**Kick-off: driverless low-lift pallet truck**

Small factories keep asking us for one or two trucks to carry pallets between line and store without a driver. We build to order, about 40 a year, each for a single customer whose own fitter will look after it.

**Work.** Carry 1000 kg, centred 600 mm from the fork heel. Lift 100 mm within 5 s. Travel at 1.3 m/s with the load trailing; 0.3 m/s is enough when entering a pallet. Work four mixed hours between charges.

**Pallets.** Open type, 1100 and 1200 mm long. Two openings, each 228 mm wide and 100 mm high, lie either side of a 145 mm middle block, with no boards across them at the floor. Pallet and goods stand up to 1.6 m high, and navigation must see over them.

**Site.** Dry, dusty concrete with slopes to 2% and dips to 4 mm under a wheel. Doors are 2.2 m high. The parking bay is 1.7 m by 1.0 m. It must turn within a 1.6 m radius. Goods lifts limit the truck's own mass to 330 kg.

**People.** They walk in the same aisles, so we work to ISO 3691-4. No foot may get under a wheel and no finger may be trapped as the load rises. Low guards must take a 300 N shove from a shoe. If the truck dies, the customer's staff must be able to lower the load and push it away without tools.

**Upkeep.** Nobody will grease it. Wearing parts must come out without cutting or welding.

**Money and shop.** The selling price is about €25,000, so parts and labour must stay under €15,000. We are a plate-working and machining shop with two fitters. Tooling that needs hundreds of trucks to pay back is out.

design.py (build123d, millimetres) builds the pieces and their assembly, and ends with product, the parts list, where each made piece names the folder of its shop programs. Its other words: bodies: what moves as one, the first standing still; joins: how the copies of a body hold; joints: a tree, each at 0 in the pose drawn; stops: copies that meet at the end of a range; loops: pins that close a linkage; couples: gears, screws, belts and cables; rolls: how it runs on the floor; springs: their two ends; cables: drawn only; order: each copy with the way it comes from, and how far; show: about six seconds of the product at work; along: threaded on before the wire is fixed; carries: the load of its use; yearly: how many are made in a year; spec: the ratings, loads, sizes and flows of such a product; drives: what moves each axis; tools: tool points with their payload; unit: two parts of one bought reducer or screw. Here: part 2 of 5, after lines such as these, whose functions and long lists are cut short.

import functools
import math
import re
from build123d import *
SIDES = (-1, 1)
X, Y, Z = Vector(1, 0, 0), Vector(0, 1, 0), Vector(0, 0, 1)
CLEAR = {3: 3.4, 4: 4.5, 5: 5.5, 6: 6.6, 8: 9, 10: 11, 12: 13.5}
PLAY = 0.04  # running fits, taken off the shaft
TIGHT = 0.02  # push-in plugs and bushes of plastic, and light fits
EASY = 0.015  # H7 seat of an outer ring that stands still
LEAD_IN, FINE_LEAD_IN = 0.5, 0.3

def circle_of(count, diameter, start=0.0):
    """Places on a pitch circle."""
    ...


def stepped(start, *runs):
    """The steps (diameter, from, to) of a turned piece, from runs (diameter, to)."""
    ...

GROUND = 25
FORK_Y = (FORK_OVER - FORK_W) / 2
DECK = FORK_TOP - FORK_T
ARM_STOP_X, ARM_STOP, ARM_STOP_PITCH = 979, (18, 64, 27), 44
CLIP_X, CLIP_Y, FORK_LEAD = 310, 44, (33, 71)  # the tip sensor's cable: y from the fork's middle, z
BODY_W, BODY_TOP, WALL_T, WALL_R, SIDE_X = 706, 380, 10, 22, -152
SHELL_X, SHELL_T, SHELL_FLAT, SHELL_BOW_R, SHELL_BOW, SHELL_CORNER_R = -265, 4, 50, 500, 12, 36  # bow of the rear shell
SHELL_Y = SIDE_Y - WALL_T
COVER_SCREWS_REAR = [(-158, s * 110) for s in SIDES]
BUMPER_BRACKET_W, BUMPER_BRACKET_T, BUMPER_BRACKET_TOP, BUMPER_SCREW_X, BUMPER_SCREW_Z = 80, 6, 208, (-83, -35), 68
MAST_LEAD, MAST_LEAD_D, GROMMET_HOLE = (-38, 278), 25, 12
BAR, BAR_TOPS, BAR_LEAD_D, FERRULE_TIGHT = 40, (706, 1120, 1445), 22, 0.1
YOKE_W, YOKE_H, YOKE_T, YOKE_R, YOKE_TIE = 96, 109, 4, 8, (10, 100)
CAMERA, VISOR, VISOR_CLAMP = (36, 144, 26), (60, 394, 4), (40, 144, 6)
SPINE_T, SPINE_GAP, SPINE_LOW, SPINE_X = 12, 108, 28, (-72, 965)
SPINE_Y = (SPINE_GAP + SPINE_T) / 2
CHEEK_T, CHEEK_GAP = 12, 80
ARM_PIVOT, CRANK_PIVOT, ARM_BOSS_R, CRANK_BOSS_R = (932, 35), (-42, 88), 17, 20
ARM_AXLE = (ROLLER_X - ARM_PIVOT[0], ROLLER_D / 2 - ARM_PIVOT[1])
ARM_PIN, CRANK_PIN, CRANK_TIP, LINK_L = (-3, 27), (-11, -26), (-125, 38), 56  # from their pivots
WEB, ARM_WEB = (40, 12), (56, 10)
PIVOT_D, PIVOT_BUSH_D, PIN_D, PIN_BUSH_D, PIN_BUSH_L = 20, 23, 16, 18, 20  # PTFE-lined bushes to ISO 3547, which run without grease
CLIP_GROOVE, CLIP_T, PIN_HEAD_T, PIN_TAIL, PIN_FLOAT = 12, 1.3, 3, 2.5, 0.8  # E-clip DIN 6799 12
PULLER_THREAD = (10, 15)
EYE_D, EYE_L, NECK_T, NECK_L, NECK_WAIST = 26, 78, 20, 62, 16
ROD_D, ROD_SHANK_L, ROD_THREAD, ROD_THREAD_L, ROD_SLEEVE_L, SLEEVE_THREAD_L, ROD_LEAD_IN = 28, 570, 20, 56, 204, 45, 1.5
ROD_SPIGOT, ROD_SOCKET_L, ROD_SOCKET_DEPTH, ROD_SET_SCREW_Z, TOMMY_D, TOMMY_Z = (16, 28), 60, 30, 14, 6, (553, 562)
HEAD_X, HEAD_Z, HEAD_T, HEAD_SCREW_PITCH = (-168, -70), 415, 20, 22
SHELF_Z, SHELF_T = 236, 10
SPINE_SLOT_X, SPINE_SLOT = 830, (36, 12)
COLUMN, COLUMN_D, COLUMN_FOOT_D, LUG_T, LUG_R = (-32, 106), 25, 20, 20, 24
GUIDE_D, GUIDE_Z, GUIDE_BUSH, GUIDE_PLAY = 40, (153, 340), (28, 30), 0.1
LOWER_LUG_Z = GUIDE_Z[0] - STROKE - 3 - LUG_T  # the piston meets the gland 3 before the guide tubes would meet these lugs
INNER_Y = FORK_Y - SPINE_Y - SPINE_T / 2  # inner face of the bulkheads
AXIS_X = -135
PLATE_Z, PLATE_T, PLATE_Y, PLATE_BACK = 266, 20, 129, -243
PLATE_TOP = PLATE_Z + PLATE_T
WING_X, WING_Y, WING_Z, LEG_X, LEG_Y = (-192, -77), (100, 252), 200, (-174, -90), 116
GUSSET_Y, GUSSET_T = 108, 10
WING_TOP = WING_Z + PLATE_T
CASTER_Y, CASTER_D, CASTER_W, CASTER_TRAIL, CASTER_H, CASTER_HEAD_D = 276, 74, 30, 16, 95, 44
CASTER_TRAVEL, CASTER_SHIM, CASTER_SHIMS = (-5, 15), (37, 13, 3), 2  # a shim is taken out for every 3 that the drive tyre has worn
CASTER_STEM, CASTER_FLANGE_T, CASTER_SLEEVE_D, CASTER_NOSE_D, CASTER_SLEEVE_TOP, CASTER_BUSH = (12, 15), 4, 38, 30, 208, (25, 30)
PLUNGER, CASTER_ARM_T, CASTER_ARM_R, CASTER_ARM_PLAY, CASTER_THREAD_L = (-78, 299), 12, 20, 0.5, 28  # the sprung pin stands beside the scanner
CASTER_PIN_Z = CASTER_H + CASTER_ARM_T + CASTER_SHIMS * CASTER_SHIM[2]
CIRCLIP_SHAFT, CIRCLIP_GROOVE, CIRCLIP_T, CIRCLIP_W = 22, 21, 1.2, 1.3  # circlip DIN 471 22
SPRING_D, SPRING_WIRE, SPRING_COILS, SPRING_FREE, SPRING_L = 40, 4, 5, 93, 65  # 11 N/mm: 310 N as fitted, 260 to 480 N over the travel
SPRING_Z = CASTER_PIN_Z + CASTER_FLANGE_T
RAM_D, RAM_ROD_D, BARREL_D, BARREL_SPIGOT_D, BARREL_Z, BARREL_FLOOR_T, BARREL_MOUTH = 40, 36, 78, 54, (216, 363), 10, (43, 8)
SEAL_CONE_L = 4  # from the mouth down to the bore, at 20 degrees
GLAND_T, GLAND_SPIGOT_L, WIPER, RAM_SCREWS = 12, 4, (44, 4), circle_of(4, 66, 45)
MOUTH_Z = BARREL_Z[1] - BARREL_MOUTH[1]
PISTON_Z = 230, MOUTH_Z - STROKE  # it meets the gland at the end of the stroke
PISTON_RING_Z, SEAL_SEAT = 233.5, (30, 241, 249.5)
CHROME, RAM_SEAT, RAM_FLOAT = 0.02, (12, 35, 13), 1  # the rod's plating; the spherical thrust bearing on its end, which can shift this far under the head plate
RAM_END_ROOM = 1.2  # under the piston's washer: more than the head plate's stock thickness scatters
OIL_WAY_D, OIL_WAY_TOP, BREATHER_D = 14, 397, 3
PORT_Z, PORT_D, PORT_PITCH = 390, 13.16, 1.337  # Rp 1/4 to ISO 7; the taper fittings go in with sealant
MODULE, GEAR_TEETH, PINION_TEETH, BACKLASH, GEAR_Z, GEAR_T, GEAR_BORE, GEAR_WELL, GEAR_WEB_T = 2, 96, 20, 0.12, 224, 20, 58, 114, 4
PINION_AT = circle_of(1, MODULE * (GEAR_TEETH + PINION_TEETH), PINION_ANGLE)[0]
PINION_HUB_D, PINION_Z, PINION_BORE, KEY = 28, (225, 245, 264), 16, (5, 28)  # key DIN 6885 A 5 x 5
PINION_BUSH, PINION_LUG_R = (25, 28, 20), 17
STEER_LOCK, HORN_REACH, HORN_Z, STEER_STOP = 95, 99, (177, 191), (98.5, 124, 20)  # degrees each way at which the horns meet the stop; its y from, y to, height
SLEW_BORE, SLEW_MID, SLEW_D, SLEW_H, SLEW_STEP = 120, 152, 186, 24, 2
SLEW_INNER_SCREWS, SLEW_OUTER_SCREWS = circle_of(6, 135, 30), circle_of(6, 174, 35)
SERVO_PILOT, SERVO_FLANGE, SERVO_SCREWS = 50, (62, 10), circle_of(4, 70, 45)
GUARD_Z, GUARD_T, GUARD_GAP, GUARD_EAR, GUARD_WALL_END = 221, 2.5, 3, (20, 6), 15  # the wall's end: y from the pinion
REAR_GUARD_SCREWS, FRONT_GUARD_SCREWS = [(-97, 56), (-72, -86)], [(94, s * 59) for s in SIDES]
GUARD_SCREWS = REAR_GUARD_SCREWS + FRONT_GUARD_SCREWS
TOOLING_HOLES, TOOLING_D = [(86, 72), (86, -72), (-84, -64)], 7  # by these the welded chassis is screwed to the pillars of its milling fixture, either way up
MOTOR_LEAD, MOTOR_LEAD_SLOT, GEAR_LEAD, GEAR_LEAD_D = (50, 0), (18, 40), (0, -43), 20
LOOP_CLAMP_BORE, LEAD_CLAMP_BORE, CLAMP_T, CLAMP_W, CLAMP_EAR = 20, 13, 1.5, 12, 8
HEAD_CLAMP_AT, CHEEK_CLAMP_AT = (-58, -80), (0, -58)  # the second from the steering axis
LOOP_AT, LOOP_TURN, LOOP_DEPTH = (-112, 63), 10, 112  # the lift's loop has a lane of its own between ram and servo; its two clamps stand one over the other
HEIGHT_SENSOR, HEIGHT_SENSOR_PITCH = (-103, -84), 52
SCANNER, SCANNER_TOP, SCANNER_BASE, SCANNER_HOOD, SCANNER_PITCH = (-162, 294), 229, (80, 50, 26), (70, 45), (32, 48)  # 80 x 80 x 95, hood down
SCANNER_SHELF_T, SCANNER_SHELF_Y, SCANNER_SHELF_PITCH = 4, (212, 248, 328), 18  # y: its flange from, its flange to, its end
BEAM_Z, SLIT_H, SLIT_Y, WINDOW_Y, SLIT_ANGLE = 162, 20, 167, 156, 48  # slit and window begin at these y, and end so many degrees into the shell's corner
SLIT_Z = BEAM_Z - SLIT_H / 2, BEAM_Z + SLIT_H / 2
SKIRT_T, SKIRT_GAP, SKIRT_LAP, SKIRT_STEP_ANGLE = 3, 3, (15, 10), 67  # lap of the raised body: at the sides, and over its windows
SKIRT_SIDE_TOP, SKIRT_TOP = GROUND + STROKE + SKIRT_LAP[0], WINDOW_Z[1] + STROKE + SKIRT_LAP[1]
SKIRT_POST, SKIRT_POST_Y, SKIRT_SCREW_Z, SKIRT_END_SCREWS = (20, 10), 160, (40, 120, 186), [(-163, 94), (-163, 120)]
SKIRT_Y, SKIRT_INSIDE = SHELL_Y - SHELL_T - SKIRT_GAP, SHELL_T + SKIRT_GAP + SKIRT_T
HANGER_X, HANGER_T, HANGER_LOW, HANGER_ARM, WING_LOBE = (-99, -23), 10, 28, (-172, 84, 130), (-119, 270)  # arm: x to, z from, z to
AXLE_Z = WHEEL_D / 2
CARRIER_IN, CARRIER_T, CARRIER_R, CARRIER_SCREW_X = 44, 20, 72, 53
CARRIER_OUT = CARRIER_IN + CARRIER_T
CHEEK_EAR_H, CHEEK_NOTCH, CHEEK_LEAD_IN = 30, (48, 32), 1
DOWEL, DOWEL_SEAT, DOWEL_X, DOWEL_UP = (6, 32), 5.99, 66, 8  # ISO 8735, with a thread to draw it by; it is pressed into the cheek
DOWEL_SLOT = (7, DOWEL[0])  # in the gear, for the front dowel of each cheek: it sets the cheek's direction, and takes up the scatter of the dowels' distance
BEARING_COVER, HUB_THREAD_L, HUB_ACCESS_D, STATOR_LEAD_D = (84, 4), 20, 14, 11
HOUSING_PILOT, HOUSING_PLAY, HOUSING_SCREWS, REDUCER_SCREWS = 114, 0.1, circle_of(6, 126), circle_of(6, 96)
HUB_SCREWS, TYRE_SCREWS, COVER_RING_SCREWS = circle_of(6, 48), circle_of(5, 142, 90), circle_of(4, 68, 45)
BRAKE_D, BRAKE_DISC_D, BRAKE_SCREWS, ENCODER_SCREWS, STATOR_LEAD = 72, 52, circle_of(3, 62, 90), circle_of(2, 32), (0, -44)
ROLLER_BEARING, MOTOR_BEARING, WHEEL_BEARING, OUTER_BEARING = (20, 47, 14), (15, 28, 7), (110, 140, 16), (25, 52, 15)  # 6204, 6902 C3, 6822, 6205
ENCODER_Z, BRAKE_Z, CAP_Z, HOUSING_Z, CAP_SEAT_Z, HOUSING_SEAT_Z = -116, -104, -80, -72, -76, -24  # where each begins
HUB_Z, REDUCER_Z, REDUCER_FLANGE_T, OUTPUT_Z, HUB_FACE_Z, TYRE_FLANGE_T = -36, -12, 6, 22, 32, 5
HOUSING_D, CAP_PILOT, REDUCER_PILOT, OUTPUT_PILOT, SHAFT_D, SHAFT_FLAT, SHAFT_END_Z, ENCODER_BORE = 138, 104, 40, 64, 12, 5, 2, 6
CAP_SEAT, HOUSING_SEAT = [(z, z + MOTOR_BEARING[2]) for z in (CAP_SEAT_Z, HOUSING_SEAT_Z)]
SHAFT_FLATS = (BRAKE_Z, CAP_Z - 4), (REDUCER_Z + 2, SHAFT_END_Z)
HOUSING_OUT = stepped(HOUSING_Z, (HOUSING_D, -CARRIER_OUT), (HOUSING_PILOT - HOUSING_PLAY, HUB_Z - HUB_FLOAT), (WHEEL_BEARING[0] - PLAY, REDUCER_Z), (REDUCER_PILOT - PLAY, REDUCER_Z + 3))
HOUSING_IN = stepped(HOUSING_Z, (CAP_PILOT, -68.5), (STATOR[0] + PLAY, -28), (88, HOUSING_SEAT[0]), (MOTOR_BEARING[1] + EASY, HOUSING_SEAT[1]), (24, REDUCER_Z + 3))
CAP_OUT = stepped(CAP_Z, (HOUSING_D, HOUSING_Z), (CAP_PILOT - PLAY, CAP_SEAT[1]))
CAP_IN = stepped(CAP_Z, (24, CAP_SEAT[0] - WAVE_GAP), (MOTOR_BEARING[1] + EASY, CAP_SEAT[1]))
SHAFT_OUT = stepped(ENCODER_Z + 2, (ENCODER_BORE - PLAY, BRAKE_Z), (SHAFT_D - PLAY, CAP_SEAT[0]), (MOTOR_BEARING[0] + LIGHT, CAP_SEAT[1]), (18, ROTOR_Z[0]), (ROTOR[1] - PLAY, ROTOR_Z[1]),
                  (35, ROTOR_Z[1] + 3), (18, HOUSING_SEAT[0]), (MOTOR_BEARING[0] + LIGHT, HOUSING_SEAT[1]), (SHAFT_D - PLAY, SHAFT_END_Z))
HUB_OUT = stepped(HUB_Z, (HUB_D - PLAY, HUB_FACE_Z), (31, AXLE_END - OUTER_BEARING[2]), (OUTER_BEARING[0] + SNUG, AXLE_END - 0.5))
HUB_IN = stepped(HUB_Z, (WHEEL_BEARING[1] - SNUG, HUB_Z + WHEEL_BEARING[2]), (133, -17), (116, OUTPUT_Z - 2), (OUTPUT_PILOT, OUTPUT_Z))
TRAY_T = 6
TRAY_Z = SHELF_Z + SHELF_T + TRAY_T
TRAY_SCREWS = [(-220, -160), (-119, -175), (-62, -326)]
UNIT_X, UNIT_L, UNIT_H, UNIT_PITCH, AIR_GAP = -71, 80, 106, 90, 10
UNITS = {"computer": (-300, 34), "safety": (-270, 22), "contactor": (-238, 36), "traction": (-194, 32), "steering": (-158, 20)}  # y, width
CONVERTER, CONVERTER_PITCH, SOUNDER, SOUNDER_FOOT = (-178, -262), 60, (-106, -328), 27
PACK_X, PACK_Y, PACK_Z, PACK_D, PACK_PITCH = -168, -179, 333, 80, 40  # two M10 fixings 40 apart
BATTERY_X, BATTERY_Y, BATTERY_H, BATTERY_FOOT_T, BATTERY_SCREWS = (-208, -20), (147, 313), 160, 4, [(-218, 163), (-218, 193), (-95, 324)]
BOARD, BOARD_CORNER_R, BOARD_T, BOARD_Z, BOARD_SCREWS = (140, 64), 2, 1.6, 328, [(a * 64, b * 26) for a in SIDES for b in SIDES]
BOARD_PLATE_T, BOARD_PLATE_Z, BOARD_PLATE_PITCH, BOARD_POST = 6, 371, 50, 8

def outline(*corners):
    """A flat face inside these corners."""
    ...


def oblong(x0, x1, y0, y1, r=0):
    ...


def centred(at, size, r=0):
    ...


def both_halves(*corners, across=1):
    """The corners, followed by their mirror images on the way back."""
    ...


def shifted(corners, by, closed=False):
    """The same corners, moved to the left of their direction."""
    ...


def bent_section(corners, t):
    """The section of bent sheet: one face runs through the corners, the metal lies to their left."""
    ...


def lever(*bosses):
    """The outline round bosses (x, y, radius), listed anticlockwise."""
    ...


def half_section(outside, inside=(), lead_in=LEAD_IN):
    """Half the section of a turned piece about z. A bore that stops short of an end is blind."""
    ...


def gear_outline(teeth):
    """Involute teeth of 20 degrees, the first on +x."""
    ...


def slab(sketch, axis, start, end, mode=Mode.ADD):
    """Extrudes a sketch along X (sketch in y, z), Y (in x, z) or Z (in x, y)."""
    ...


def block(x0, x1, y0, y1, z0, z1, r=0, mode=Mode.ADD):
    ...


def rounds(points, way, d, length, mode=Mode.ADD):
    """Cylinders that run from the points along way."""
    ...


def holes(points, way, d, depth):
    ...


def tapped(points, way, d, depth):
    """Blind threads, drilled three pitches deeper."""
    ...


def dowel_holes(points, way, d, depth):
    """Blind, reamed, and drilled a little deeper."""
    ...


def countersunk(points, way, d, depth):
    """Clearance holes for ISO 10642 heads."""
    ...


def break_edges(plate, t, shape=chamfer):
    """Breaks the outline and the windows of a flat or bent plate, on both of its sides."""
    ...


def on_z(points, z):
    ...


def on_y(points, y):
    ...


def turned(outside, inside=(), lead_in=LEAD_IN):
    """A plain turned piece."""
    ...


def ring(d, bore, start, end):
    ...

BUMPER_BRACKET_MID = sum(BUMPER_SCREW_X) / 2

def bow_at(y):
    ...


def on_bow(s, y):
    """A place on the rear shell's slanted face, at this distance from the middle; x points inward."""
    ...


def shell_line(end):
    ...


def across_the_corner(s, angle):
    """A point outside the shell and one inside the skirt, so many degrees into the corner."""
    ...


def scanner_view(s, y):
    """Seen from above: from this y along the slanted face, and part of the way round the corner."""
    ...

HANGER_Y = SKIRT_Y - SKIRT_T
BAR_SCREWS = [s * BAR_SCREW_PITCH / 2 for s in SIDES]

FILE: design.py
def make_yoke():
    """Guard round the radio and its whip."""
    with BuildPart() as yoke:
        slab(bent_section(both_halves((-YOKE_W / 2, YOKE_H), (-YOKE_W / 2, 0, YOKE_R), across=0), YOKE_T), X, -BAR / 2, BAR / 2)
        holes([(0, y, 0) for y in BAR_SCREWS], Z, CLEAR[4], YOKE_T)
        holes([(0, 0, 0)], Z, GROMMET_HOLE, YOKE_T)
        holes([(YOKE_TIE[0], -YOKE_W / 2, YOKE_TIE[1])], Y, CLEAR[5], YOKE_W)
    return yoke.part


def camera_sheet(size):
    with BuildPart() as sheet:
        slab(centred((0, 0), size[:2], 5), Z, 0, size[2])
        holes([(0, y, 0) for y in BAR_SCREWS], Z, CLEAR[4], size[2])
    return sheet.part


def make_visor():
    """Shades the pallet camera from the hall's lamps."""
    with BuildPart() as visor:
        add(camera_sheet(VISOR))
        break_edges(visor, VISOR[2])
    return visor.part


def make_visor_clamp():
    return camera_sheet(VISOR_CLAMP)


# ---------------------------------------------------------------- inside of the frame

def spine(*behind_the_wall):
    """A stiffener that runs under the fork's deck and carries both pivots of the linkage. It is welded from the side away from them."""
    x, low = ARM_PIVOT[0], ARM_PIVOT[1] - ARM_BOSS_R
    lobe = [(x - 50, SPINE_LOW, 30), (x - 20, low, 20), (SPINE_X[1], low, 18)]
    slab(outline((SPINE_X[0], SPINE_LOW, 10), *lobe, (SPINE_X[1], DECK), (-WALL_T, DECK), *behind_the_wall), Y, -SPINE_T / 2, SPINE_T / 2)
    slab(centred((SPINE_SLOT_X, FORK_LEAD[1] - 10), SPINE_SLOT, SPINE_SLOT[1] / 2), Y, -SPINE_T / 2, SPINE_T / 2, Mode.SUBTRACT)
    holes(on_y([ARM_PIVOT, CRANK_PIVOT], -SPINE_T / 2), Y, PIVOT_D, SPINE_T)


HEAD_SCREW_X = [AXIS_X + k * HEAD_SCREW_PITCH for k in (-1, 0, 1)]
HEAD_SCREWS = [(x, s * (FORK_Y - SPINE_Y)) for s in SIDES for x in HEAD_SCREW_X]


def make_bulkhead():
    """The inner spine, which rises along the wall and reaches back over the ram."""
    with BuildPart() as plate:
        spine((-WALL_T, BODY_TOP - 2), (HEAD_X[1], HEAD_Z), (HEAD_X[0], HEAD_Z), (HEAD_X[0], HEAD_Z - 27, 6), (AXIS_X + 7, HEAD_Z - 27, 20), (SPINE_X[0], 326, 40))
        tapped([(x, 0, HEAD_Z) for x in HEAD_SCREW_X], -Z, 6, 13)
        break_edges(plate, SPINE_T)
    return plate.part


def make_outer_spine():
    with BuildPart() as plate:
        spine((-WALL_T, SHELF_Z - 10), (-WALL_T - 14, SHELF_Z - 10, 6), (SPINE_X[0], 120, 30))
        break_edges(plate, SPINE_T)
    return plate.part


def clamp_r(bore):
    return bore / 2 + CLAMP_T


def clamp_screw(at, bore):
    """Where the screw of a P-clip stands."""
    return at[0] - clamp_r(bore) - CLAMP_EAR, at[1]


HEAD_CLAMP_SCREW = clamp_screw(HEAD_CLAMP_AT, LOOP_CLAMP_BORE)
CHEEK_CLAMP_SCREW = clamp_screw(CHEEK_CLAMP_AT, LEAD_CLAMP_BORE)
LOOP = Location((*LOOP_AT, 0), (0, 0, LOOP_TURN - 90))  # the loop bulges toward -y of this place
LOOP_CLAMP_SCREW = tuple((LOOP * Pos(*clamp_screw((0, 0), LOOP_CLAMP_BORE))).position)[:2]
HEIGHT_SENSOR_SCREWS = [(HEIGHT_SENSOR[0], HEIGHT_SENSOR[1] + s * HEIGHT_SENSOR_PITCH / 2) for s in SIDES]


def make_head_plate():
    """Bridges the bulkheads, and rests on the ram's ball seat. It is screwed on, so that the piston can be drawn for a new seal."""
    half = INNER_Y + SPINE_T + 3
    with BuildPart() as plate:
        block(*HEAD_X, -half, half, 0, HEAD_T, 5)
        holes([(AXIS_X, 0, 0)], Z, RAM_SEAT[0] + 2 * RAM_FLOAT, HEAD_T)
        holes(on_z(HEAD_SCREWS, 0), Z, CLEAR[6], HEAD_T)
        holes(on_z([*COVER_SCREWS_REAR, HEAD_CLAMP_SCREW, LOOP_CLAMP_SCREW], 0), Z, 5, HEAD_T)
        tapped(on_z(HEIGHT_SENSOR_SCREWS, 0), Z, 4, 11)
    return plate.part


def column_lug(bore):
    """Fills the corner between wall and bulkhead; the column is the z axis."""
    x1, y1 = -WALL_T - COLUMN[0], INNER_Y - COLUMN[1]
    slab(outline((x1, -LUG_R), (x1, y1 - 8), (x1 - 8, y1), (-LUG_R, y1), (-LUG_R, -LUG_R, LUG_R)), Z, 0, LUG_T)
    holes([(0, 0, 0)], Z, bore, LUG_T)


def make_lower_lug():
    with BuildPart() as lug:
        column_lug(COLUMN_FOOT_D)
    return lug.part


def make_upper_lug():
    with BuildPart() as lug:
        column_lug(COLUMN_D)
        holes([(0, -LUG_R - 1, LUG_T / 2)], Y, 8, LUG_R)
    return lug.part


BAY_Y, BAY_KNEE_Y = SHELL_Y - SKIRT_INSIDE - SKIRT_GAP, 190
BAY_CORNER, BAY_KNEE = [(bow_at(y) + SKIRT_INSIDE + SKIRT_GAP + 0.5, y, r) for y, r in ((BAY_Y, 24), (BAY_KNEE_Y, 20))]  # shelves and tray slide past the skirt


def shelf(s):
    """Ties wall, side and bulkhead together; s is the side."""
    inner = INNER_Y + SPINE_T
    corners = [(-WALL_T, 250), (-WALL_T, SHELL_Y - 12), (-WALL_T - 12, SHELL_Y), (SIDE_X + 30, SHELL_Y), (SIDE_X + 30, BAY_Y, 3), BAY_CORNER, BAY_KNEE, (BAY_KNEE[0], inner + 3, 6), (SPINE_X[0] - 6, inner + 3), (SPINE_X[0], inner), (-WALL_T - 12, inner), (-WALL_T - 12, 250, 4)]
    slab(outline(*[(c[0], s * c[1], *c[2:]) for c in corners]), Z, 0, SHELF_T)


def make_left_shelf():
    x, y = TRAY_SCREWS[1]
    lobe = [(x - 10, -168, 4), (x - 10, y - 10, 8), (x + 10, y - 10, 8), (x + 10, -168, 4)]
    with BuildPart() as plate:
        shelf(-1)
        slab(outline((-32, -306, 4), (-190, -306, 12), (-200, -168, 4), *lobe, (-32, -168, 4)), Z, 0, SHELF_T, Mode.SUBTRACT)
        holes(on_z(TRAY_SCREWS, 0), Z, 6, SHELF_T)
    return plate.part


def make_right_shelf():
    with BuildPart() as plate:
        shelf(1)
        holes(on_z(BATTERY_SCREWS, 0), Z, 6, SHELF_T)
    return plate.part


def make_arm_stop():
    """Pad under the deck, 1 above the folded arm's web; it takes the arm while the rod is off or being set."""
    with BuildPart() as pad:
        slab(centred((0, 0), ARM_STOP[:2]), Z, -ARM_STOP[2], 0)
        tapped([(0, s * ARM_STOP_PITCH / 2, 0) for s in SIDES], -Z, 5, 13)
    return pad.part


COLUMN_OUT = [(COLUMN_FOOT_D - PLAY, LOWER_LUG_Z, LOWER_LUG_Z + LUG_T), (COLUMN_D - GUIDE_PLAY, LOWER_LUG_Z + LUG_T, GUIDE_Z[1] + LUG_T)]


def make_column():
    return turned(COLUMN_OUT)


# ---------------------------------------------------------------- lift linkage

def add_up(*points):
    return tuple(map(sum, zip(*points)))


def between(a, b):
    """Length and slope of the line from a to b."""
    return math.dist(a, b), math.degrees(math.atan2(b[1] - a[1], b[0] - a[0]))


ROD_HEEL, ROD_TOE, LINK_FOOT = add_up(CRANK_PIVOT, CRANK_PIN), add_up(ARM_PIVOT, ARM_PIN), add_up(CRANK_PIVOT, CRANK_TIP)
LINK_HEAD, AXLE = add_up(LINK_FOOT, (0, LINK_L)), add_up(ARM_PIVOT, ARM_AXLE)
ROD_L, ROD_SLOPE = between(ROD_HEEL, ROD_TOE)


def make_arm_cheek():
    """Side of the roller arm; the pivot is the y axis."""
    with BuildPart() as cheek:
        slab(lever((0, 0, ARM_BOSS_R), (*ARM_AXLE, 19), (*ARM_PIN, EYE_D / 2)), Y, -CHEEK_T / 2, CHEEK_T / 2)
        for place, d in (((0, 0), PIVOT_BUSH_D), (ARM_PIN, PIN_D), (ARM_AXLE, PIVOT_D)):
            holes(on_y([place], -CHEEK_T / 2), Y, d, CHEEK_T)
    return cheek.part


def make_crank_plate():
    """Side of the bell crank; the pivot is the y axis. The caster swivels in the hollow under its long arm."""
    with BuildPart() as plate:
        for end in (CRANK_TIP, CRANK_PIN):
            slab(lever((0, 0, CRANK_BOSS_R), (*end, 15)), Y, -CHEEK_T / 2, CHEEK_T / 2)
        hollow = plate.edges().filter_by(Axis.Y).sort_by_distance((-CRANK_BOSS_R, 0, 0))[0]
        fillet(hollow, 8)
        for place, d in (((0, 0), PIVOT_BUSH_D), (CRANK_PIN, PIN_D), (CRANK_TIP, PIN_D)):
            holes(on_y([place], -CHEEK_T / 2), Y, d, CHEEK_T)
    return plate.part


def make_web():
    """Welded between the sides of an arm or a crank."""
    with BuildPart() as web:
        slab(centred((0, 0), (WEB[0], CHEEK_GAP)), Z, -WEB[1] / 2, WEB[1] / 2)
    return web.part


EYE_OUT, EYE_IN = [(EYE_D, -EYE_L / 2, EYE_L / 2)], [(PIN_BUSH_D, -EYE_L / 2, EYE_L / 2)]


def make_eye():
    return turned(EYE_OUT, EYE_IN)


def make_rod_neck():
    """Joins an eye, at the origin, to the rod; its waist clears the pivot pin."""
    with BuildPart() as neck:
        slab(outline(*both_halves((0, NECK_WAIST / 2), (34, NECK_WAIST / 2, 30), (NECK_L - 8, ROD_D / 2 - 2, 10), (NECK_L, ROD_D / 2 - 2))), Y, -NECK_T / 2, NECK_T / 2)
        holes([(0, -NECK_T / 2, 0)], Y, EYE_D + 0.2, NECK_T)
    return neck.part


def make_link_web():
    """Saddled between the two eyes of a link."""
    with BuildPart() as web:
        slab(oblong(-10, 10, 0, LINK_L), Y, -NECK_T / 2, NECK_T / 2)
        holes([(0, -NECK_T / 2, z) for z in (0, LINK_L)], Y, EYE_D + 0.2, NECK_T)
    return web.part


ROD_OUT = stepped(-ROD_SPIGOT[1], (ROD_SPIGOT[0] - PLAY, 0), (ROD_D, ROD_SHANK_L), (16, ROD_SHANK_L + 6), (ROD_THREAD, ROD_SHANK_L + ROD_THREAD_L))


def make_push_rod():
    """A tommy bar, put through the fork's window, turns it in its socket and screws it into the sleeve: that levels the fork."""
    with BuildPart() as rod:
        revolve(half_section(ROD_OUT, lead_in=ROD_LEAD_IN), Axis.Z)
        for way, z in zip((X, Y), TOMMY_Z):
            holes([Z * z - way * ROD_D / 2], way, TOMMY_D, ROD_D)
    return rod.part


ROD_SOCKET_OUT, ROD_SOCKET_IN = [(ROD_D, -ROD_SOCKET_L, 0)], [(ROD_SPIGOT[0], -ROD_SOCKET_DEPTH, 0)]


def make_rod_socket():
    """The rod pushes on its face; a set screw from below locks the spigot."""
    with BuildPart() as socket:
        revolve(half_section(ROD_SOCKET_OUT, ROD_SOCKET_IN), Axis.Z)
        holes([(0, -ROD_D / 2, -ROD_SET_SCREW_Z)], Y, 6, ROD_D / 2)
    return socket.part


SLEEVE_OUT = [(ROD_D, 0, ROD_SLEEVE_L)]


def make_rod_sleeve():
    with BuildPart() as sleeve:
        revolve(half_section(SLEEVE_OUT), Axis.Z)
        tapped([(0, 0, 0)], Z, ROD_THREAD, SLEEVE_THREAD_L)
    return sleeve.part


def pin_steps(d, grip, seat=0):
    """A headed pin with a groove for its E-clip; the head bears at z = 0. Seat: the length under the head that is pressed in, so that the pin can't turn."""
    groove = grip + PIN_FLOAT
    end = groove + CLIP_T + 0.05
    return stepped(-PIN_HEAD_T, (d + 5, 0), *[(d + 2 * TIGHT, seat)] * bool(seat), (d - PLAY, groove), (CLIP_GROOVE, end), (PIN_D - PLAY, end + PIN_TAIL))


CHEEKS_OVER, SPINES_OVER = CHEEK_GAP + 2 * CHEEK_T, SPINE_GAP + 2 * SPINE_T
PIVOT_PIN_OUT, AXLE_OUT, LINK_PIN_OUT = pin_steps(PIVOT_D, SPINES_OVER, SPINE_T), pin_steps(PIVOT_D, CHEEKS_OVER), pin_steps(PIN_D, CHEEKS_OVER, CHEEK_T)
ROD_PIN_OUT = [(PIN_D - PLAY, -CHEEKS_OVER / 2, CHEEK_GAP / 2), (PIN_D + 2 * TIGHT, CHEEK_GAP / 2, CHEEKS_OVER / 2)]


def make_pivot_pin():
    """A puller, screwed into its head through the notch in the fork's skirt, draws it for new bushes."""
    with BuildPart() as pin:
        revolve(half_section(PIVOT_PIN_OUT), Axis.Z)
        tapped([(0, 0, -PIN_HEAD_T)], Z, *PULLER_THREAD)
    return pin.part


def make_roller_axle():
    return turned(AXLE_OUT)


def make_link_pin():
    return turned(LINK_PIN_OUT)


def make_rod_pin():
    """Headless: its thick end is pressed into one cheek, and the spines on both sides keep it in."""
    return turned(ROD_PIN_OUT)


# ---------------------------------------------------------------- chassis, casters and ram

GUIDE_AT = (COLUMN[0] - AXIS_X, COLUMN[1])
SERVO_AT = [add_up(PINION_AT, p) for p in SERVO_SCREWS]


def make_chassis_plate():
    """The steering axis is the z axis; the slewing ring sits in the recess underneath."""
    back = PLATE_BACK - AXIS_X
    with BuildPart() as plate:
        slab(outline(*both_halves((GUIDE_AT[0], GUIDE_AT[1]), (GUIDE_AT[0] - 28, PLATE_Y, 6), (back + 12, PLATE_Y, 6), (back, 70, 60))), Z, 0, PLATE_T)
        holes([(GUIDE_AT[0], s * GUIDE_AT[1], 0) for s in SIDES], Z, GUIDE_D + 0.3, PLATE_T)
        holes([(0, 0, 0)], Z, SLEW_D + 0.05, SLEW_STEP)
        holes([(0, 0, 0)], Z, BARREL_SPIGOT_D, PLATE_T)
        holes([(*PINION_AT, 0)], Z, SERVO_PILOT, PLATE_T)
        holes(on_z(RAM_SCREWS + SLEW_OUTER_SCREWS, 0), Z, CLEAR[6], PLATE_T)
        tapped(on_z([*SERVO_AT, add_up(LOOP_CLAMP_SCREW, (-AXIS_X, 0))], PLATE_T), -Z, 5, 12)
        tapped(on_z(GUARD_SCREWS, 0), Z, 5, 12)
        holes(on_z(TOOLING_HOLES, 0), Z, TOOLING_D, PLATE_T)
        slab(centred(MOTOR_LEAD, MOTOR_LEAD_SLOT, MOTOR_LEAD_SLOT[0] / 2), Z, 0, PLATE_T, Mode.SUBTRACT)
    return plate.part


def make_leg():
    with BuildPart() as leg:
        slab(oblong(*LEG_X, WING_TOP, PLATE_Z), Y, -PLATE_T / 2, PLATE_T / 2)
    return leg.part


def make_guide_gusset():
    """Ties a guide tube to the leg and the plate, against braking and kerbs."""
    with BuildPart() as gusset:
        slab(oblong(LEG_X[1], COLUMN[0] - GUIDE_D / 2, WING_TOP, PLATE_Z), Y, -GUSSET_T / 2, GUSSET_T / 2)
    return gusset.part


SCANNER_SHELF_SCREWS = [(sum(SCANNER_SHELF_Y[:2]) / 2 + s * SCANNER_SHELF_PITCH / 2, WING_Z + PLATE_T / 2) for s in SIDES]


def wing_outline():
    """With a lobe in front for caster and hanger, and one behind for the skirt's post; the scanner hangs in the corner between them."""
    (x0, x1), (y0, y1), (lobe_x, lobe_y) = WING_X, WING_Y, WING_LOBE
    rear = [(bow_at(y) + SKIRT_INSIDE + 1, y, 6) for y in (SKIRT_POST_Y + 14, SKIRT_POST_Y - 18)]
    front = [(x1, lobe_y, 8), (HANGER_X[1], lobe_y, 6), (HANGER_X[1], HANGER_Y), (lobe_x, HANGER_Y, 6), (lobe_x, y1, 4)]
    return outline((x1, y0, 4), *front, (x0, y1), (x0, SKIRT_POST_Y + 34, 10), *rear, (LEG_X[0], y0, 4))


def make_wing():
    """Reaches out from a leg to the link, the caster and the foot guard; turned over for the left side."""
    with BuildPart() as wing:
        slab(wing_outline(), Z, -PLATE_T / 2, PLATE_T / 2)
        holes([(*PLUNGER, -PLATE_T / 2)], Z, CASTER_SLEEVE_D + 0.3, PLATE_T)
        tapped([(WING_X[0], y, 0) for y, _ in SCANNER_SHELF_SCREWS], X, 5, 11)
    return wing.part


def make_pinion_lug():
    """On the right wing's edge; it carries the pinion's lower bush, and is slim enough for the steering gear to pass."""
    at = add_up(PINION_AT, (AXIS_X, 0))
    with BuildPart() as lug:
        slab(lever((*at, PINION_LUG_R), (WING_X[0] + 4, LEG_Y + 22, 30)) - wing_outline(), Z, 0, PLATE_T)
        holes([(*at, 0)], Z, PINION_BUSH[1], PLATE_T)
    return lug.part


def make_steering_stop():
    """Under the right wing; a horn of the motor cheek lies flat on either end."""
    lock = math.radians(STEER_LOCK)
    with BuildPart() as stop:
        slab(outline(*both_halves(*[((CARRIER_IN + y * math.cos(lock)) / math.sin(lock), y) for y in STEER_STOP[:2]], across=0)), Z, -STEER_STOP[2], 0)
    return stop.part


def make_hanger():
    """Hangs under a wing. The bumper is screwed to its foot and the skirt to its arm; its inner face keeps the caster's arm from turning."""
    (x0, x1), (end, low, high) = HANGER_X, HANGER_ARM
    with BuildPart() as hanger:
        slab(outline((x1, WING_Z), (x0, WING_Z), (x0, high, 10), (end, high, 6), (end, low, 6), (x0, low, 10), (x0, HANGER_LOW, 6), (x1, HANGER_LOW, 6)), Y, -HANGER_T / 2, HANGER_T / 2)
        holes([(x, -HANGER_T / 2, BUMPER_SCREW_Z) for x in BUMPER_SCREW_X], Y, 8, HANGER_T)
        holes(on_y(SKIRT_END_SCREWS, -HANGER_T / 2), Y, 4, HANGER_T)
    return hanger.part


def make_skirt_post():
    with BuildPart() as post:
        slab(centred((0, 0), SKIRT_POST), Z, GROUND, WING_Z)
        tapped([(-SKIRT_POST[0] / 2, 0, z) for z in SKIRT_SCREW_Z], X, 4, 11)
    return post.part


SKIRT_PLACES = [on_bow(s, SKIRT_POST_Y) * Pos(SHELL_T + SKIRT_GAP, 0, 0) for s in SIDES]  # on the skirt's outer face, at the posts

def make_wheel_skirt():
    """Shuts in drive wheel and casters from 25 above the floor. The raised body still laps over it all round, and it backs the shell's windows,
    so shell and side walls slide on a closed face and no gap opens or shuts. The scanners look out through its two slits."""
    end = BUMPER_BRACKET_MID - BUMPER_BRACKET_W / 2 - 2
    with BuildPart() as skirt:
        slab(bent_section(shifted(shell_line(end), SHELL_T + SKIRT_GAP), SKIRT_T), Z, GROUND, SKIRT_TOP)
        for s, place in zip(SIDES, SKIRT_PLACES):
            outside, inside = across_the_corner(s, SKIRT_STEP_ANGLE)
            slab(outline(outside, inside, (end, inside[1]), (end, outside[1])), Z, SKIRT_SIDE_TOP, SKIRT_TOP, Mode.SUBTRACT)
            slab(scanner_view(s, SLIT_Y), Z, *SLIT_Z, Mode.SUBTRACT)
            countersunk([place.position + Z * z for z in SKIRT_SCREW_Z], place.x_axis.direction, 4, SKIRT_T)
            countersunk(on_y(SKIRT_END_SCREWS, s * SKIRT_Y), -s * Y, 4, SKIRT_T)
        break_edges(skirt, SKIRT_T)
    return skirt.part


SCANNER_SCREWS = [(a * SCANNER_PITCH[0] / 2, b * SCANNER_PITCH[1] / 2) for a in SIDES for b in SIDES]


def scanner_shelf(s):
    """An angle on the wing's rear edge, whose top reaches out over the scanner; s is the side."""
    t, back, (start, step, end) = SCANNER_SHELF_T, WING_X[0], [s * y for y in SCANNER_SHELF_Y]
    with BuildPart() as shelf:
        slab(bent_section([(back, WING_Z), (back, SCANNER_TOP, t), (SCANNER[0] + SCANNER_PITCH[0], SCANNER_TOP)], t), Y, *sorted((start, end)))
        block(back - t, back + t + 1, *sorted((step, end)), WING_Z, SCANNER_TOP + t, mode=Mode.SUBTRACT)
        countersunk([(SCANNER[0] + x, s * SCANNER[1] + y, SCANNER_TOP + t) for x, y in SCANNER_SCREWS], -Z, 4, t)
        holes([(back, s * y, z) for y, z in SCANNER_SHELF_SCREWS], -X, CLEAR[5], t)
    return shelf.part


def make_left_scanner_shelf():
    return scanner_shelf(-1)


def make_right_scanner_shelf():
    return scanner_shelf(1)


def make_link_lug():
    """Hangs under a wing; the link's pin is the y axis."""
    top = WING_Z - LINK_HEAD[1]
    with BuildPart() as lug:
        slab(outline((-17, top), (-17, -17, 17), (17, -17, 17), (17, top)), Y, -CHEEK_T / 2, CHEEK_T / 2)
        holes([(0, -CHEEK_T / 2, 0)], Y, PIN_D, CHEEK_T)
    return lug.part


GUIDE_OUT = [(GUIDE_D, *GUIDE_Z)]
GUIDE_IN = [(GUIDE_BUSH[0], GUIDE_Z[0], GUIDE_Z[0] + GUIDE_BUSH[1]), (COLUMN_D + 1, GUIDE_Z[0] + GUIDE_BUSH[1], GUIDE_Z[1] - GUIDE_BUSH[1]), (GUIDE_BUSH[0], GUIDE_Z[1] - GUIDE_BUSH[1], GUIDE_Z[1])]


def make_guide_tube():
    return turned(GUIDE_OUT, GUIDE_IN, FINE_LEAD_IN)


CASTER_SLEEVE_Z = SPRING_Z + CASTER_TRAVEL[1]
CASTER_SLEEVE_OUT = stepped(CASTER_SLEEVE_Z, (CASTER_NOSE_D, SPRING_Z + SPRING_L), (CASTER_SLEEVE_D, CASTER_SLEEVE_TOP))
CASTER_SLEEVE_IN = [(CASTER_BUSH[0], CASTER_SLEEVE_Z, CASTER_SLEEVE_TOP)]


def make_caster_sleeve():
    """The spring sits on its shoulder, round its nose."""
    return turned(CASTER_SLEEVE_OUT, CASTER_SLEEVE_IN)


CASTER_CLIP_Z = CASTER_SLEEVE_TOP - CASTER_TRAVEL[0]
CASTER_PIN_OUT = stepped(CASTER_PIN_Z, (SPRING_D, SPRING_Z), (CIRCLIP_SHAFT - PLAY, CASTER_CLIP_Z), (CIRCLIP_GROOVE, CASTER_CLIP_Z + CIRCLIP_W), (CIRCLIP_SHAFT - PLAY, CASTER_CLIP_Z + 5))


def make_caster_pin():
    """Its flange and its clip end the caster's spring travel."""
    with BuildPart() as pin:
        revolve(half_section(CASTER_PIN_OUT), Axis.Z)
        tapped([(0, 0, CASTER_PIN_Z)], Z, CASTER_STEM[0], CASTER_THREAD_L)
    return pin.part


def make_caster_arm():
    """Carries the caster under the scanner, from the foot of the sprung pin. Its straight edge slides on the hanger; turned over for the left side."""
    r, edge, half = CASTER_ARM_R, HANGER_Y - HANGER_T - CASTER_ARM_PLAY, CASTER_ARM_T / 2
    with BuildPart() as arm:
        slab(outline((AXIS_X - r, CASTER_Y - r, r), (AXIS_X + r, CASTER_Y - r, r), (PLUNGER[0] + r, PLUNGER[1] - r, r / 2), (PLUNGER[0] + r, edge, 4), (AXIS_X - r, edge, 4)), Z, -half, half)
        holes([(AXIS_X, CASTER_Y, -half)], Z, CASTER_STEM[0], CASTER_ARM_T)
        holes([(*PLUNGER, -half)], Z, CLEAR[CASTER_STEM[0]], CASTER_ARM_T)
    return arm.part


def make_caster_spring():
    return ring(SPRING_D, SPRING_D - 2 * SPRING_WIRE, 0, SPRING_L)


BARREL_OUT = [(BARREL_SPIGOT_D - PLAY, BARREL_Z[0], PLATE_TOP), (BARREL_D, PLATE_TOP, BARREL_Z[1])]
BARREL_IN = [(RAM_D, BARREL_Z[0] + BARREL_FLOOR_T, MOUTH_Z - SEAL_CONE_L), (BARREL_MOUTH[0], MOUTH_Z, BARREL_Z[1])]
GLAND_TOP = BARREL_Z[1] + GLAND_T
GLAND_OUT = stepped(MOUTH_Z, (RAM_D, BARREL_Z[1] - GLAND_SPIGOT_L), (BARREL_MOUTH[0] - PLAY, BARREL_Z[1]), (BARREL_D, GLAND_TOP))
GLAND_IN = stepped(MOUTH_Z, (RAM_ROD_D, GLAND_TOP - WIPER[1]), (WIPER[0], GLAND_TOP))
PISTON_CLIP_Z = PISTON_RING_Z - CIRCLIP_W
RAM_SEAT_Z, RAM_NECK_TOP = HEAD_Z - RAM_SEAT[2], HEAD_Z + HEAD_T + RAM_END_ROOM
RAM_ROD = (RAM_ROD_D - PLAY - 2 * CHROME, PISTON_Z[1], RAM_SEAT_Z)  # as ground, before plating
PISTON_OUT = stepped(PISTON_Z[0], (CIRCLIP_SHAFT - PLAY, PISTON_CLIP_Z), (CIRCLIP_GROOVE, PISTON_RING_Z), (CIRCLIP_SHAFT - PLAY, SEAL_SEAT[1]), SEAL_SEAT[::2], (RAM_D - 0.2, PISTON_Z[1]),
                     RAM_ROD[::2], (RAM_SEAT[0] - PLAY, RAM_NECK_TOP))
PISTON_RING_OUT, PISTON_RING_IN = [(RAM_D - 0.06, PISTON_RING_Z, SEAL_SEAT[1])], [(CIRCLIP_SHAFT, PISTON_RING_Z, SEAL_SEAT[1])]


def make_ram_barrel():
    """A polished cone closes the seal's lip on its way in. The breather for the rod side opens into the wide mouth, so that the seal never touches its edge."""
    with BuildPart() as barrel:
        revolve(half_section(BARREL_OUT, BARREL_IN), Axis.Z)
        tapped(on_z(RAM_SCREWS, PLATE_TOP), Z, 6, 14)
        tapped(on_z(RAM_SCREWS, BARREL_Z[1]), -Z, 6, 16)
        holes([(-BARREL_D / 2, 0, BARREL_Z[1] - (GLAND_SPIGOT_L + BARREL_MOUTH[1]) / 2)], X, BREATHER_D, BARREL_D / 2)
    return barrel.part


def make_ram_gland():
    """Bronze guide of the piston rod; it carries the wiper, and ends the stroke."""
    with BuildPart() as gland:
        revolve(half_section(GLAND_OUT, GLAND_IN, FINE_LEAD_IN), Axis.Z)
        holes(on_z(RAM_SCREWS, BARREL_Z[1]), Z, CLEAR[6], GLAND_T)
    return gland.part


def make_piston_ring():
    """Bronze; it guides the piston and keeps the seal on its seat."""
    return turned(PISTON_RING_OUT, PISTON_RING_IN)


def make_ram_piston():
    """Piston and rod in one. Oil enters by the port at the top and runs down the bore, so that the hose never flexes.
    The neck stands loose in the head plate: the rod only pushes, and the columns alone guide the frame."""
    with BuildPart() as piston:
        revolve(half_section(PISTON_OUT, lead_in=FINE_LEAD_IN), Axis.Z)
        holes([(0, 0, PISTON_Z[0])], Z, OIL_WAY_D, OIL_WAY_TOP - PISTON_Z[0])
        holes([(-RAM_ROD_D / 2, 0, PORT_Z)], X, PORT_D, RAM_ROD_D / 2)
        tapped([(0, 0, RAM_NECK_TOP)], -Z, 6, 12)
    return piston.part


# ---------------------------------------------------------------- steering and hub drive

GEAR_TOP = GEAR_Z + GEAR_T
CARRIER_Y = CARRIER_IN + CARRIER_T / 2
CARRIER_SCREWS, CARRIER_COUNTERBORE, CARRIER_SEAT = [(s * CARRIER_SCREW_X, -CARRIER_Y) for s in SIDES], 17, 10.5
CHEEK_SCREWS = [(s * CARRIER_SCREW_X, CARRIER_Y) for s in SIDES]
DOWELS = [(a * DOWEL_X, b * CARRIER_Y) for b in SIDES for a in SIDES]
REAR_DOWELS, FRONT_DOWELS, DOWEL_DEPTH = DOWELS[::2], DOWELS[1::2], DOWEL_UP + 1
GEAR_OUT = [(MODULE * (GEAR_TEETH + 2), GEAR_Z, GEAR_TOP), (SLEW_BORE - PLAY, GEAR_TOP, GEAR_TOP + 3)]
GEAR_IN = stepped(GEAR_Z, (GEAR_BORE, GEAR_Z + GEAR_WEB_T), (GEAR_WELL, GEAR_TOP + 3))
PINION_OUT = [(PINION_BUSH[0] - PLAY, WING_Z, PINION_Z[0]), (MODULE * (PINION_TEETH + 2), *PINION_Z[:2]), (PINION_HUB_D, *PINION_Z[1:])]
PINION_IN = [(PINION_BORE, WING_Z, PINION_Z[2])]
KEYWAY_TO = PINION_BORE / 2 + 2.3


def make_steering_gear():
    """Also the top plate of the wheel carrier. The twist loop of the hub's leads lies in its well."""
    with BuildPart() as gear:
        slab(gear_outline(GEAR_TEETH), Z, GEAR_Z, GEAR_TOP)
        revolve(half_section(GEAR_OUT[1:], lead_in=0), Axis.Z)
        revolve(half_section([(GEAR_OUT[0][0] + 0.02, *GEAR_OUT[0][1:]), GEAR_OUT[1]], GEAR_IN), Axis.Z, mode=Mode.INTERSECT)
        holes(on_z(SLEW_INNER_SCREWS, GEAR_Z), Z, 6, GEAR_T)
        holes(on_z(CHEEK_SCREWS, GEAR_Z), Z, 10, GEAR_T)
        holes(on_z(CARRIER_SCREWS, GEAR_Z), Z, CLEAR[10], GEAR_T)
        holes(on_z(CARRIER_SCREWS, GEAR_TOP), -Z, CARRIER_COUNTERBORE, CARRIER_SEAT)
        dowel_holes(on_z(REAR_DOWELS, GEAR_Z), Z, DOWEL[0], DOWEL_DEPTH)
        with BuildSketch(Plane.XY.offset(GEAR_Z)):
            with Locations(*FRONT_DOWELS):
                SlotOverall(*DOWEL_SLOT)
        extrude(amount=DOWEL_DEPTH, mode=Mode.SUBTRACT)
        holes(on_z([GEAR_LEAD], GEAR_Z), Z, GEAR_LEAD_D, GEAR_WEB_T)
    return gear.part


def make_pinion():
    """Borne on both sides of its teeth: above by the servo's shaft, below by its own journal."""
    journal, teeth, hub = PINION_OUT
    with BuildPart() as pinion:
        slab(gear_outline(PINION_TEETH), Z, *teeth[1:])
        for step in (journal, hub):
            revolve(half_section([step], lead_in=0), Axis.Z)
        revolve(half_section([journal, (teeth[0] + 0.02, *teeth[1:]), hub], PINION_IN), Axis.Z, mode=Mode.INTERSECT)
        block(0, KEYWAY_TO, -KEY[0] / 2, KEY[0] / 2, *PINION_IN[0][1:], mode=Mode.SUBTRACT)
    return pinion.part


def guard(screws, within):
    """The part of a shroud round gear and pinion that lies within this outline; legs and wings shut the sides."""
    gears = (((0, 0), GEAR_OUT[0][0] / 2), (PINION_AT, PINION_OUT[1][0] / 2))
    with BuildPart() as shroud:
        for at, r in gears:
            rounds(on_z([at], GUARD_Z), Z, 2 * (r + GUARD_GAP + GUARD_T), PLATE_Z - GUARD_Z)
        rounds(on_z(screws, PLATE_Z), -Z, *GUARD_EAR)
        for at, r in gears:
            holes(on_z([at], GUARD_Z + GUARD_T), Z, 2 * (r + GUARD_GAP), PLATE_Z - GUARD_Z)
        holes([(0, 0, GUARD_Z)], Z, GEAR_OUT[0][0] + GUARD_GAP, GUARD_T)
        holes([(*PINION_AT, GUARD_Z)], Z, PINION_BUSH[0] + GUARD_GAP, GUARD_T)
        holes(on_z(screws, PLATE_Z), -Z, CLEAR[5], GUARD_EAR[1])
        slab(within, Z, GUARD_Z, PLATE_Z, Mode.INTERSECT)
    return shroud.part


def make_rear_guard():
    """Its wall round the pinion ends blunt, beside the leg."""
    (x, y), end = PINION_AT, LEG_X[0] - AXIS_X - GUARD_GAP
    with BuildPart() as shroud:
        add(guard(REAR_GUARD_SCREWS, oblong(-PLATE_Y, end, -PLATE_Y, PLATE_Y)))
        block(x, end, y, y + GUARD_WALL_END, GUARD_Z + GUARD_T, PLATE_Z, mode=Mode.SUBTRACT)
    return shroud.part


def make_front_guard():
    return guard(FRONT_GUARD_SCREWS, oblong(LEG_X[1] - AXIS_X, PLATE_Y, GUARD_GAP - WING_Y[0], WING_Y[0] - GUARD_GAP))


CHEEK_TOP = AXLE_Z - GEAR_Z  # in both cheeks the axle is the z axis, -y is up, and the outer face is z = 0


def make_motor_cheek():
    """Stands on milled feet and two dowels. The notch lets the leads out, and the horns end the steering."""
    notch, floor, (low, high) = CHEEK_NOTCH[0] / 2, CHEEK_TOP + CHEEK_NOTCH[1], [AXLE_Z - z for z in HORN_Z]
    horn = [(CARRIER_R, high, 4), (HORN_REACH, high, 2), (HORN_REACH, low, 4), (CARRIER_R, low + 16, 10)]
    with BuildPart() as cheek:
        slab(outline(*both_halves((notch, floor, 3), (notch, CHEEK_TOP), (CARRIER_R, CHEEK_TOP), *horn, (CARRIER_R, CARRIER_R, CARRIER_R), across=0)), Z, 0, CARRIER_T)
        tapped([(x, CHEEK_TOP, CARRIER_T / 2) for x, _ in CARRIER_SCREWS], Y, 10, 24)
        dowel_holes([(s * DOWEL_X, CHEEK_TOP, CARRIER_T / 2) for s in SIDES], Y, DOWEL_SEAT, DOWEL[1] - DOWEL_UP + 1)
        tapped([(CHEEK_CLAMP_SCREW[0], floor, CARRIER_OUT + CHEEK_CLAMP_SCREW[1])], Y, 5, 11)
        holes([(0, 0, 0)], Z, HOUSING_PILOT, CARRIER_T)
        holes(on_z(HOUSING_SCREWS, 0), Z, 6, CARRIER_T)
    return cheek.part


def make_bearing_cheek():
    """Stands on a milled foot. Its screws and dowels go in from below and it slides over its bearing, so that the tyre is changed with the drive in place."""
    r, ear = BEARING_COVER[0] / 2, CHEEK_TOP + CHEEK_EAR_H
    with BuildPart() as cheek:
        slab(outline(*both_halves((CARRIER_R, CHEEK_TOP), (CARRIER_R, ear, 4), (r, ear, 3), (r, r, r), across=0)), Z, 0, CARRIER_T)
        holes([(x, CHEEK_TOP, CARRIER_T / 2) for x, _ in CHEEK_SCREWS], Y, CLEAR[10], CHEEK_EAR_H)
        holes([(s * DOWEL_X, CHEEK_TOP, CARRIER_T / 2) for s in SIDES], Y, DOWEL_SEAT, CHEEK_EAR_H)
        holes([(0, 0, 0)], Z, OUTER_BEARING[1] + EASY, CARRIER_T)
        chamfer(cheek.edges(Select.LAST).filter_by(GeomType.CIRCLE).sort_by(Axis.Z)[-1], CHEEK_LEAD_IN)
        tapped(on_z(COVER_RING_SCREWS, 0), Z, 5, 10)
    return cheek.part


def make_bearing_cover():
    with BuildPart() as cover:
        rounds([(0, 0, 0)], Z, *BEARING_COVER)
        holes([(0, 0, 0)], Z, OUTER_BEARING[1] - 6, BEARING_COVER[1])
        holes(on_z(COVER_RING_SCREWS, 0), Z, CLEAR[5], BEARING_COVER[1])
    return cover.part


def make_motor_housing():
    """Holds the stator, and is the axle of the wheel's large bearing."""
    with BuildPart() as housing:
        revolve(half_section(HOUSING_OUT, HOUSING_IN), Axis.Z)
        holes(on_z(HOUSING_SCREWS, HOUSING_Z), Z, CLEAR[6], -CARRIER_OUT - HOUSING_Z)
        tapped(on_z(REDUCER_SCREWS, REDUCER_Z), -Z, 5, 8)
    return housing.part


def make_motor_cap():
    with BuildPart() as cap:
        revolve(half_section(CAP_OUT, CAP_IN), Axis.Z)
        holes(on_z(HOUSING_SCREWS, CAP_Z), Z, CLEAR[6], HOUSING_Z - CAP_Z)
        holes(on_z(BRAKE_SCREWS, CAP_Z), Z, 4, CAP_SEAT[1] - CAP_Z)
        holes(on_z([STATOR_LEAD], CAP_Z), Z, STATOR_LEAD_D, CAP_SEAT[1] - CAP_Z)
    return cap.part


def make_rotor_shaft():
    """Its flats drive the brake disc and the sun gear."""
    with BuildPart() as shaft:
        revolve(half_section(SHAFT_OUT), Axis.Z)
        for start, end in SHAFT_FLATS:
            block(SHAFT_FLAT, 8, -8, 8, start, end, mode=Mode.SUBTRACT)
    return shaft.part


def make_wheel_hub():
    """It takes the reducer and both bearings on the bench, standing on its rim under the press. The reducer's screws then go in through its face."""
    with BuildPart() as hub:
        revolve(half_section(HUB_OUT, HUB_IN), Axis.Z)
        holes(on_z(HUB_SCREWS, HUB_FACE_Z), -Z, CLEAR[6], HUB_FACE_Z - OUTPUT_Z)
        holes(on_z(REDUCER_SCREWS, HUB_FACE_Z), -Z, HUB_ACCESS_D, HUB_FACE_Z - HUB_IN[-1][1])
        tapped(on_z(TYRE_SCREWS, HUB_FACE_Z), -Z, 8, 14)
        tapped([(0, 0, HUB_OUT[-1][2])], -Z, 8, HUB_THREAD_L)
    return hub.part


# ---------------------------------------------------------------- electronics

UNIT_SCREWS = [(UNIT_X + s * UNIT_PITCH / 2, y) for y, _ in UNITS.values() for s in SIDES]
CONVERTER_SCREWS = [add_up(CONVERTER, (0, s * CONVERTER_PITCH / 2)) for s in SIDES]
PACK_SCREWS = [(PACK_X + s * PACK_PITCH / 2, PACK_Y) for s in SIDES]
SOUNDER_SCREW = add_up(SOUNDER, (SOUNDER_FOOT, 0))


def make_tray():
    """Carries the controllers and the hydraulic pack, and sinks the drives' heat. Air comes up through a slot beside each drive's fins."""
    inner, outer = -INNER_Y - SPINE_T - 4, 9 - SHELL_Y
    with BuildPart() as tray:
        slab(outline((-21, inner, 4), (BAY_KNEE[0], inner, 6), *[(x, -y, r) for x, y, r in (BAY_KNEE, BAY_CORNER)], (SIDE_X + 30, -BAY_Y), (SIDE_X + 34, outer), (-21, outer, 4)), Z, 0, TRAY_T)
        holes(on_z(TRAY_SCREWS, 0), Z, CLEAR[6], TRAY_T)
        for y, width in (UNITS["traction"], UNITS["steering"]):
            slab(centred((UNIT_X, y - (width + AIR_GAP) / 2), (UNIT_L - 4, AIR_GAP), AIR_GAP / 2), Z, 0, TRAY_T, Mode.SUBTRACT)
        holes(on_z(CONVERTER_SCREWS, 0), Z, CLEAR[4], TRAY_T)
        holes(on_z(PACK_SCREWS, 0), Z, CLEAR[10], TRAY_T)
        holes(on_z([*UNIT_SCREWS, SOUNDER_SCREW], 0), Z, 4, TRAY_T)
    return tray.part


PACK_BLOCK = (70, 30, PACK_Z - PACK_D / 2 - TRAY_Z)


def make_pack_block():
    with BuildPart() as stand:
        slab(centred((0, 0), PACK_BLOCK[:2]), Z, 0, PACK_BLOCK[2])
        holes([(s * PACK_PITCH / 2, 0, 0) for s in SIDES], Z, CLEAR[10], PACK_BLOCK[2])
    return stand.part


BOARD_PLATE_SCREWS = [(s * BOARD_PLATE_PITCH / 2, BOARD_PLATE_Z - BOARD_Z) for s in SIDES]


def make_board_plate():
    with BuildPart() as plate:
        block(-BOARD[0] / 2 - 2, BOARD[0] / 2 + 2, -BOARD[1] / 2 - 2, BODY_TOP - BOARD_Z - 1, 0, BOARD_PLATE_T, 4)
        holes(on_z(BOARD_SCREWS, 0), Z, 3, BOARD_PLATE_T)
        holes(on_z(BOARD_PLATE_SCREWS, 0), Z, 5, BOARD_PLATE_T)
    return plate.part


# Sockets of the I/O board: x, y of the first pin
SOCKETS = {name: (-52 + 20 * (k % 6), 24 if k < 6 else -24) for k, name in enumerate(
    ["right tip", "right flap", "height", "left flap", "left tip", "link", "stop", "valve", "pump", "lamps", "sounder", "supply"])}


def make_io_board():
    with BuildPart() as board:
        slab(centred((0, 0), BOARD, BOARD_CORNER_R), Z, 0, BOARD_T)
        holes(on_z(BOARD_SCREWS, 0), Z, 3.2, BOARD_T)
    return board.part


# ---------------------------------------------------------------- standard parts

# Socket cap screws are class 12.9, the others 10.9 or 8.8; all that go into metal are fitted with medium thread locker.
FASTENERS = {
    "Deck screw": "ISO10642 M5x16", "Column set screw": "ISO4026 M8x12", "E clip": "DIN6799 12", "Rod lock nut": "ISO4035 M20", "Rod set screw": "ISO4026 M6x6",
    "Housing screw": "ISO4762 M6x30", "Reducer screw": "ISO4762 M5x12", "Brake screw": "ISO4762 M4x30", "Encoder screw": "ISO4762 M3x12",
    "Hub screw": "ISO4762 M6x20", "Tyre bolt": "ISO4017 M8x16", "Bearing cover screw": "ISO4762 M5x12", "Axle end screw": "ISO7380 M8x20",
    "Carrier screw": "ISO4762 M10x30", "Cheek screw": "ISO4762 M10x45", "Inner ring screw": "ISO4762 M6x30", "Outer ring screw": "ISO4762 M6x30", "Servo screw": "ISO4762 M5x20",
    "Pinion screw": "ISO7380 M6x40", "Barrel screw": "ISO4762 M6x30", "Gland screw": "ISO4762 M6x25", "Piston screw": "ISO7380 M6x12", "Head screw": "ISO4762 M6x30",
    "Height sensor screw": "ISO4762 M4x12", "Guard screw": "ISO4762 M5x16", "Clamp screw": "ISO7380 M5x10",
    "Unit screw": "ISO4762 M4x8", "Converter screw": "ISO4762 M4x12", "Pack screw": "ISO4762 M10x60", "Sounder screw": "ISO4762 M4x8", "Tray screw": "ISO4762 M6x16", "Battery screw": "ISO4762 M6x12",
    "Board screw": "ISO7045 M3x5", "Board plate screw": "ISO7380 M5x16", "Bracket screw": "ISO7380 M5x16", "Shell screw": "ISO7380 M4x14",
    "Caster screw": "ISO4762 M12x35", "Scanner screw": "ISO10642 M4x10", "Scanner shelf screw": "ISO7380 M5x12", "Skirt screw": "ISO10642 M4x12", "Fan screw": "ISO7380 M4x20", "Brake battery screw": "ISO7380 M4x10",
    "Charge screw": "ISO7380 M5x10", "Pod screw": "ISO7380 M4x10", "Cover screw": "ISO7380 M5x8",
    "Bumper screw": "ISO7380 M8x16", "Hinge screw": "ISO7380 M6x12", "Flap screw": "ISO7380 M3x6", "Sensor nut": "ISO4035 M12x1",
    "Mast bolt": "ISO7380 M10x25", "Button plate screw": "ISO7380 M4x6", "Lidar screw": "ISO4762 M4x12",
    "Levelling screw": "ISO4017 M5x50", "Levelling nut": "ISO4032 M5", "Radio screw": "ISO4762 M4x12", "Router screw": "ISO4762 M4x8",
    "Camera screw": "ISO4762 M4x40", "Yoke tie": "ISO4762 M5x110", "Yoke nut": "ISO7040 M5",
}
HEADS = {  # diameter or width across flats, height
    "ISO4762": {3: (5.5, 3), 4: (7, 4), 5: (8.5, 5), 6: (10, 6), 10: (16, 10), 12: (18, 12)}, "ISO7045": {3: (5.6, 2.4)}, "ISO4017": {5: (8, 3.5), 8: (13, 5.3)},
    "ISO7380": {3: (5.7, 1.65), 4: (7.6, 2.2), 5: (9.5, 2.75), 6: (10.5, 3.3), 8: (14, 4.4), 10: (17.5, 5.5)},
    "ISO4032": {5: (8, 4.7)}, "ISO7040": {5: (8, 4.7)}, "ISO4035": {12: (18, 6), 20: (30, 10)}}


def hexagon(across_flats):
    return outline(*circle_of(6, across_flats / math.cos(math.pi / 6)))
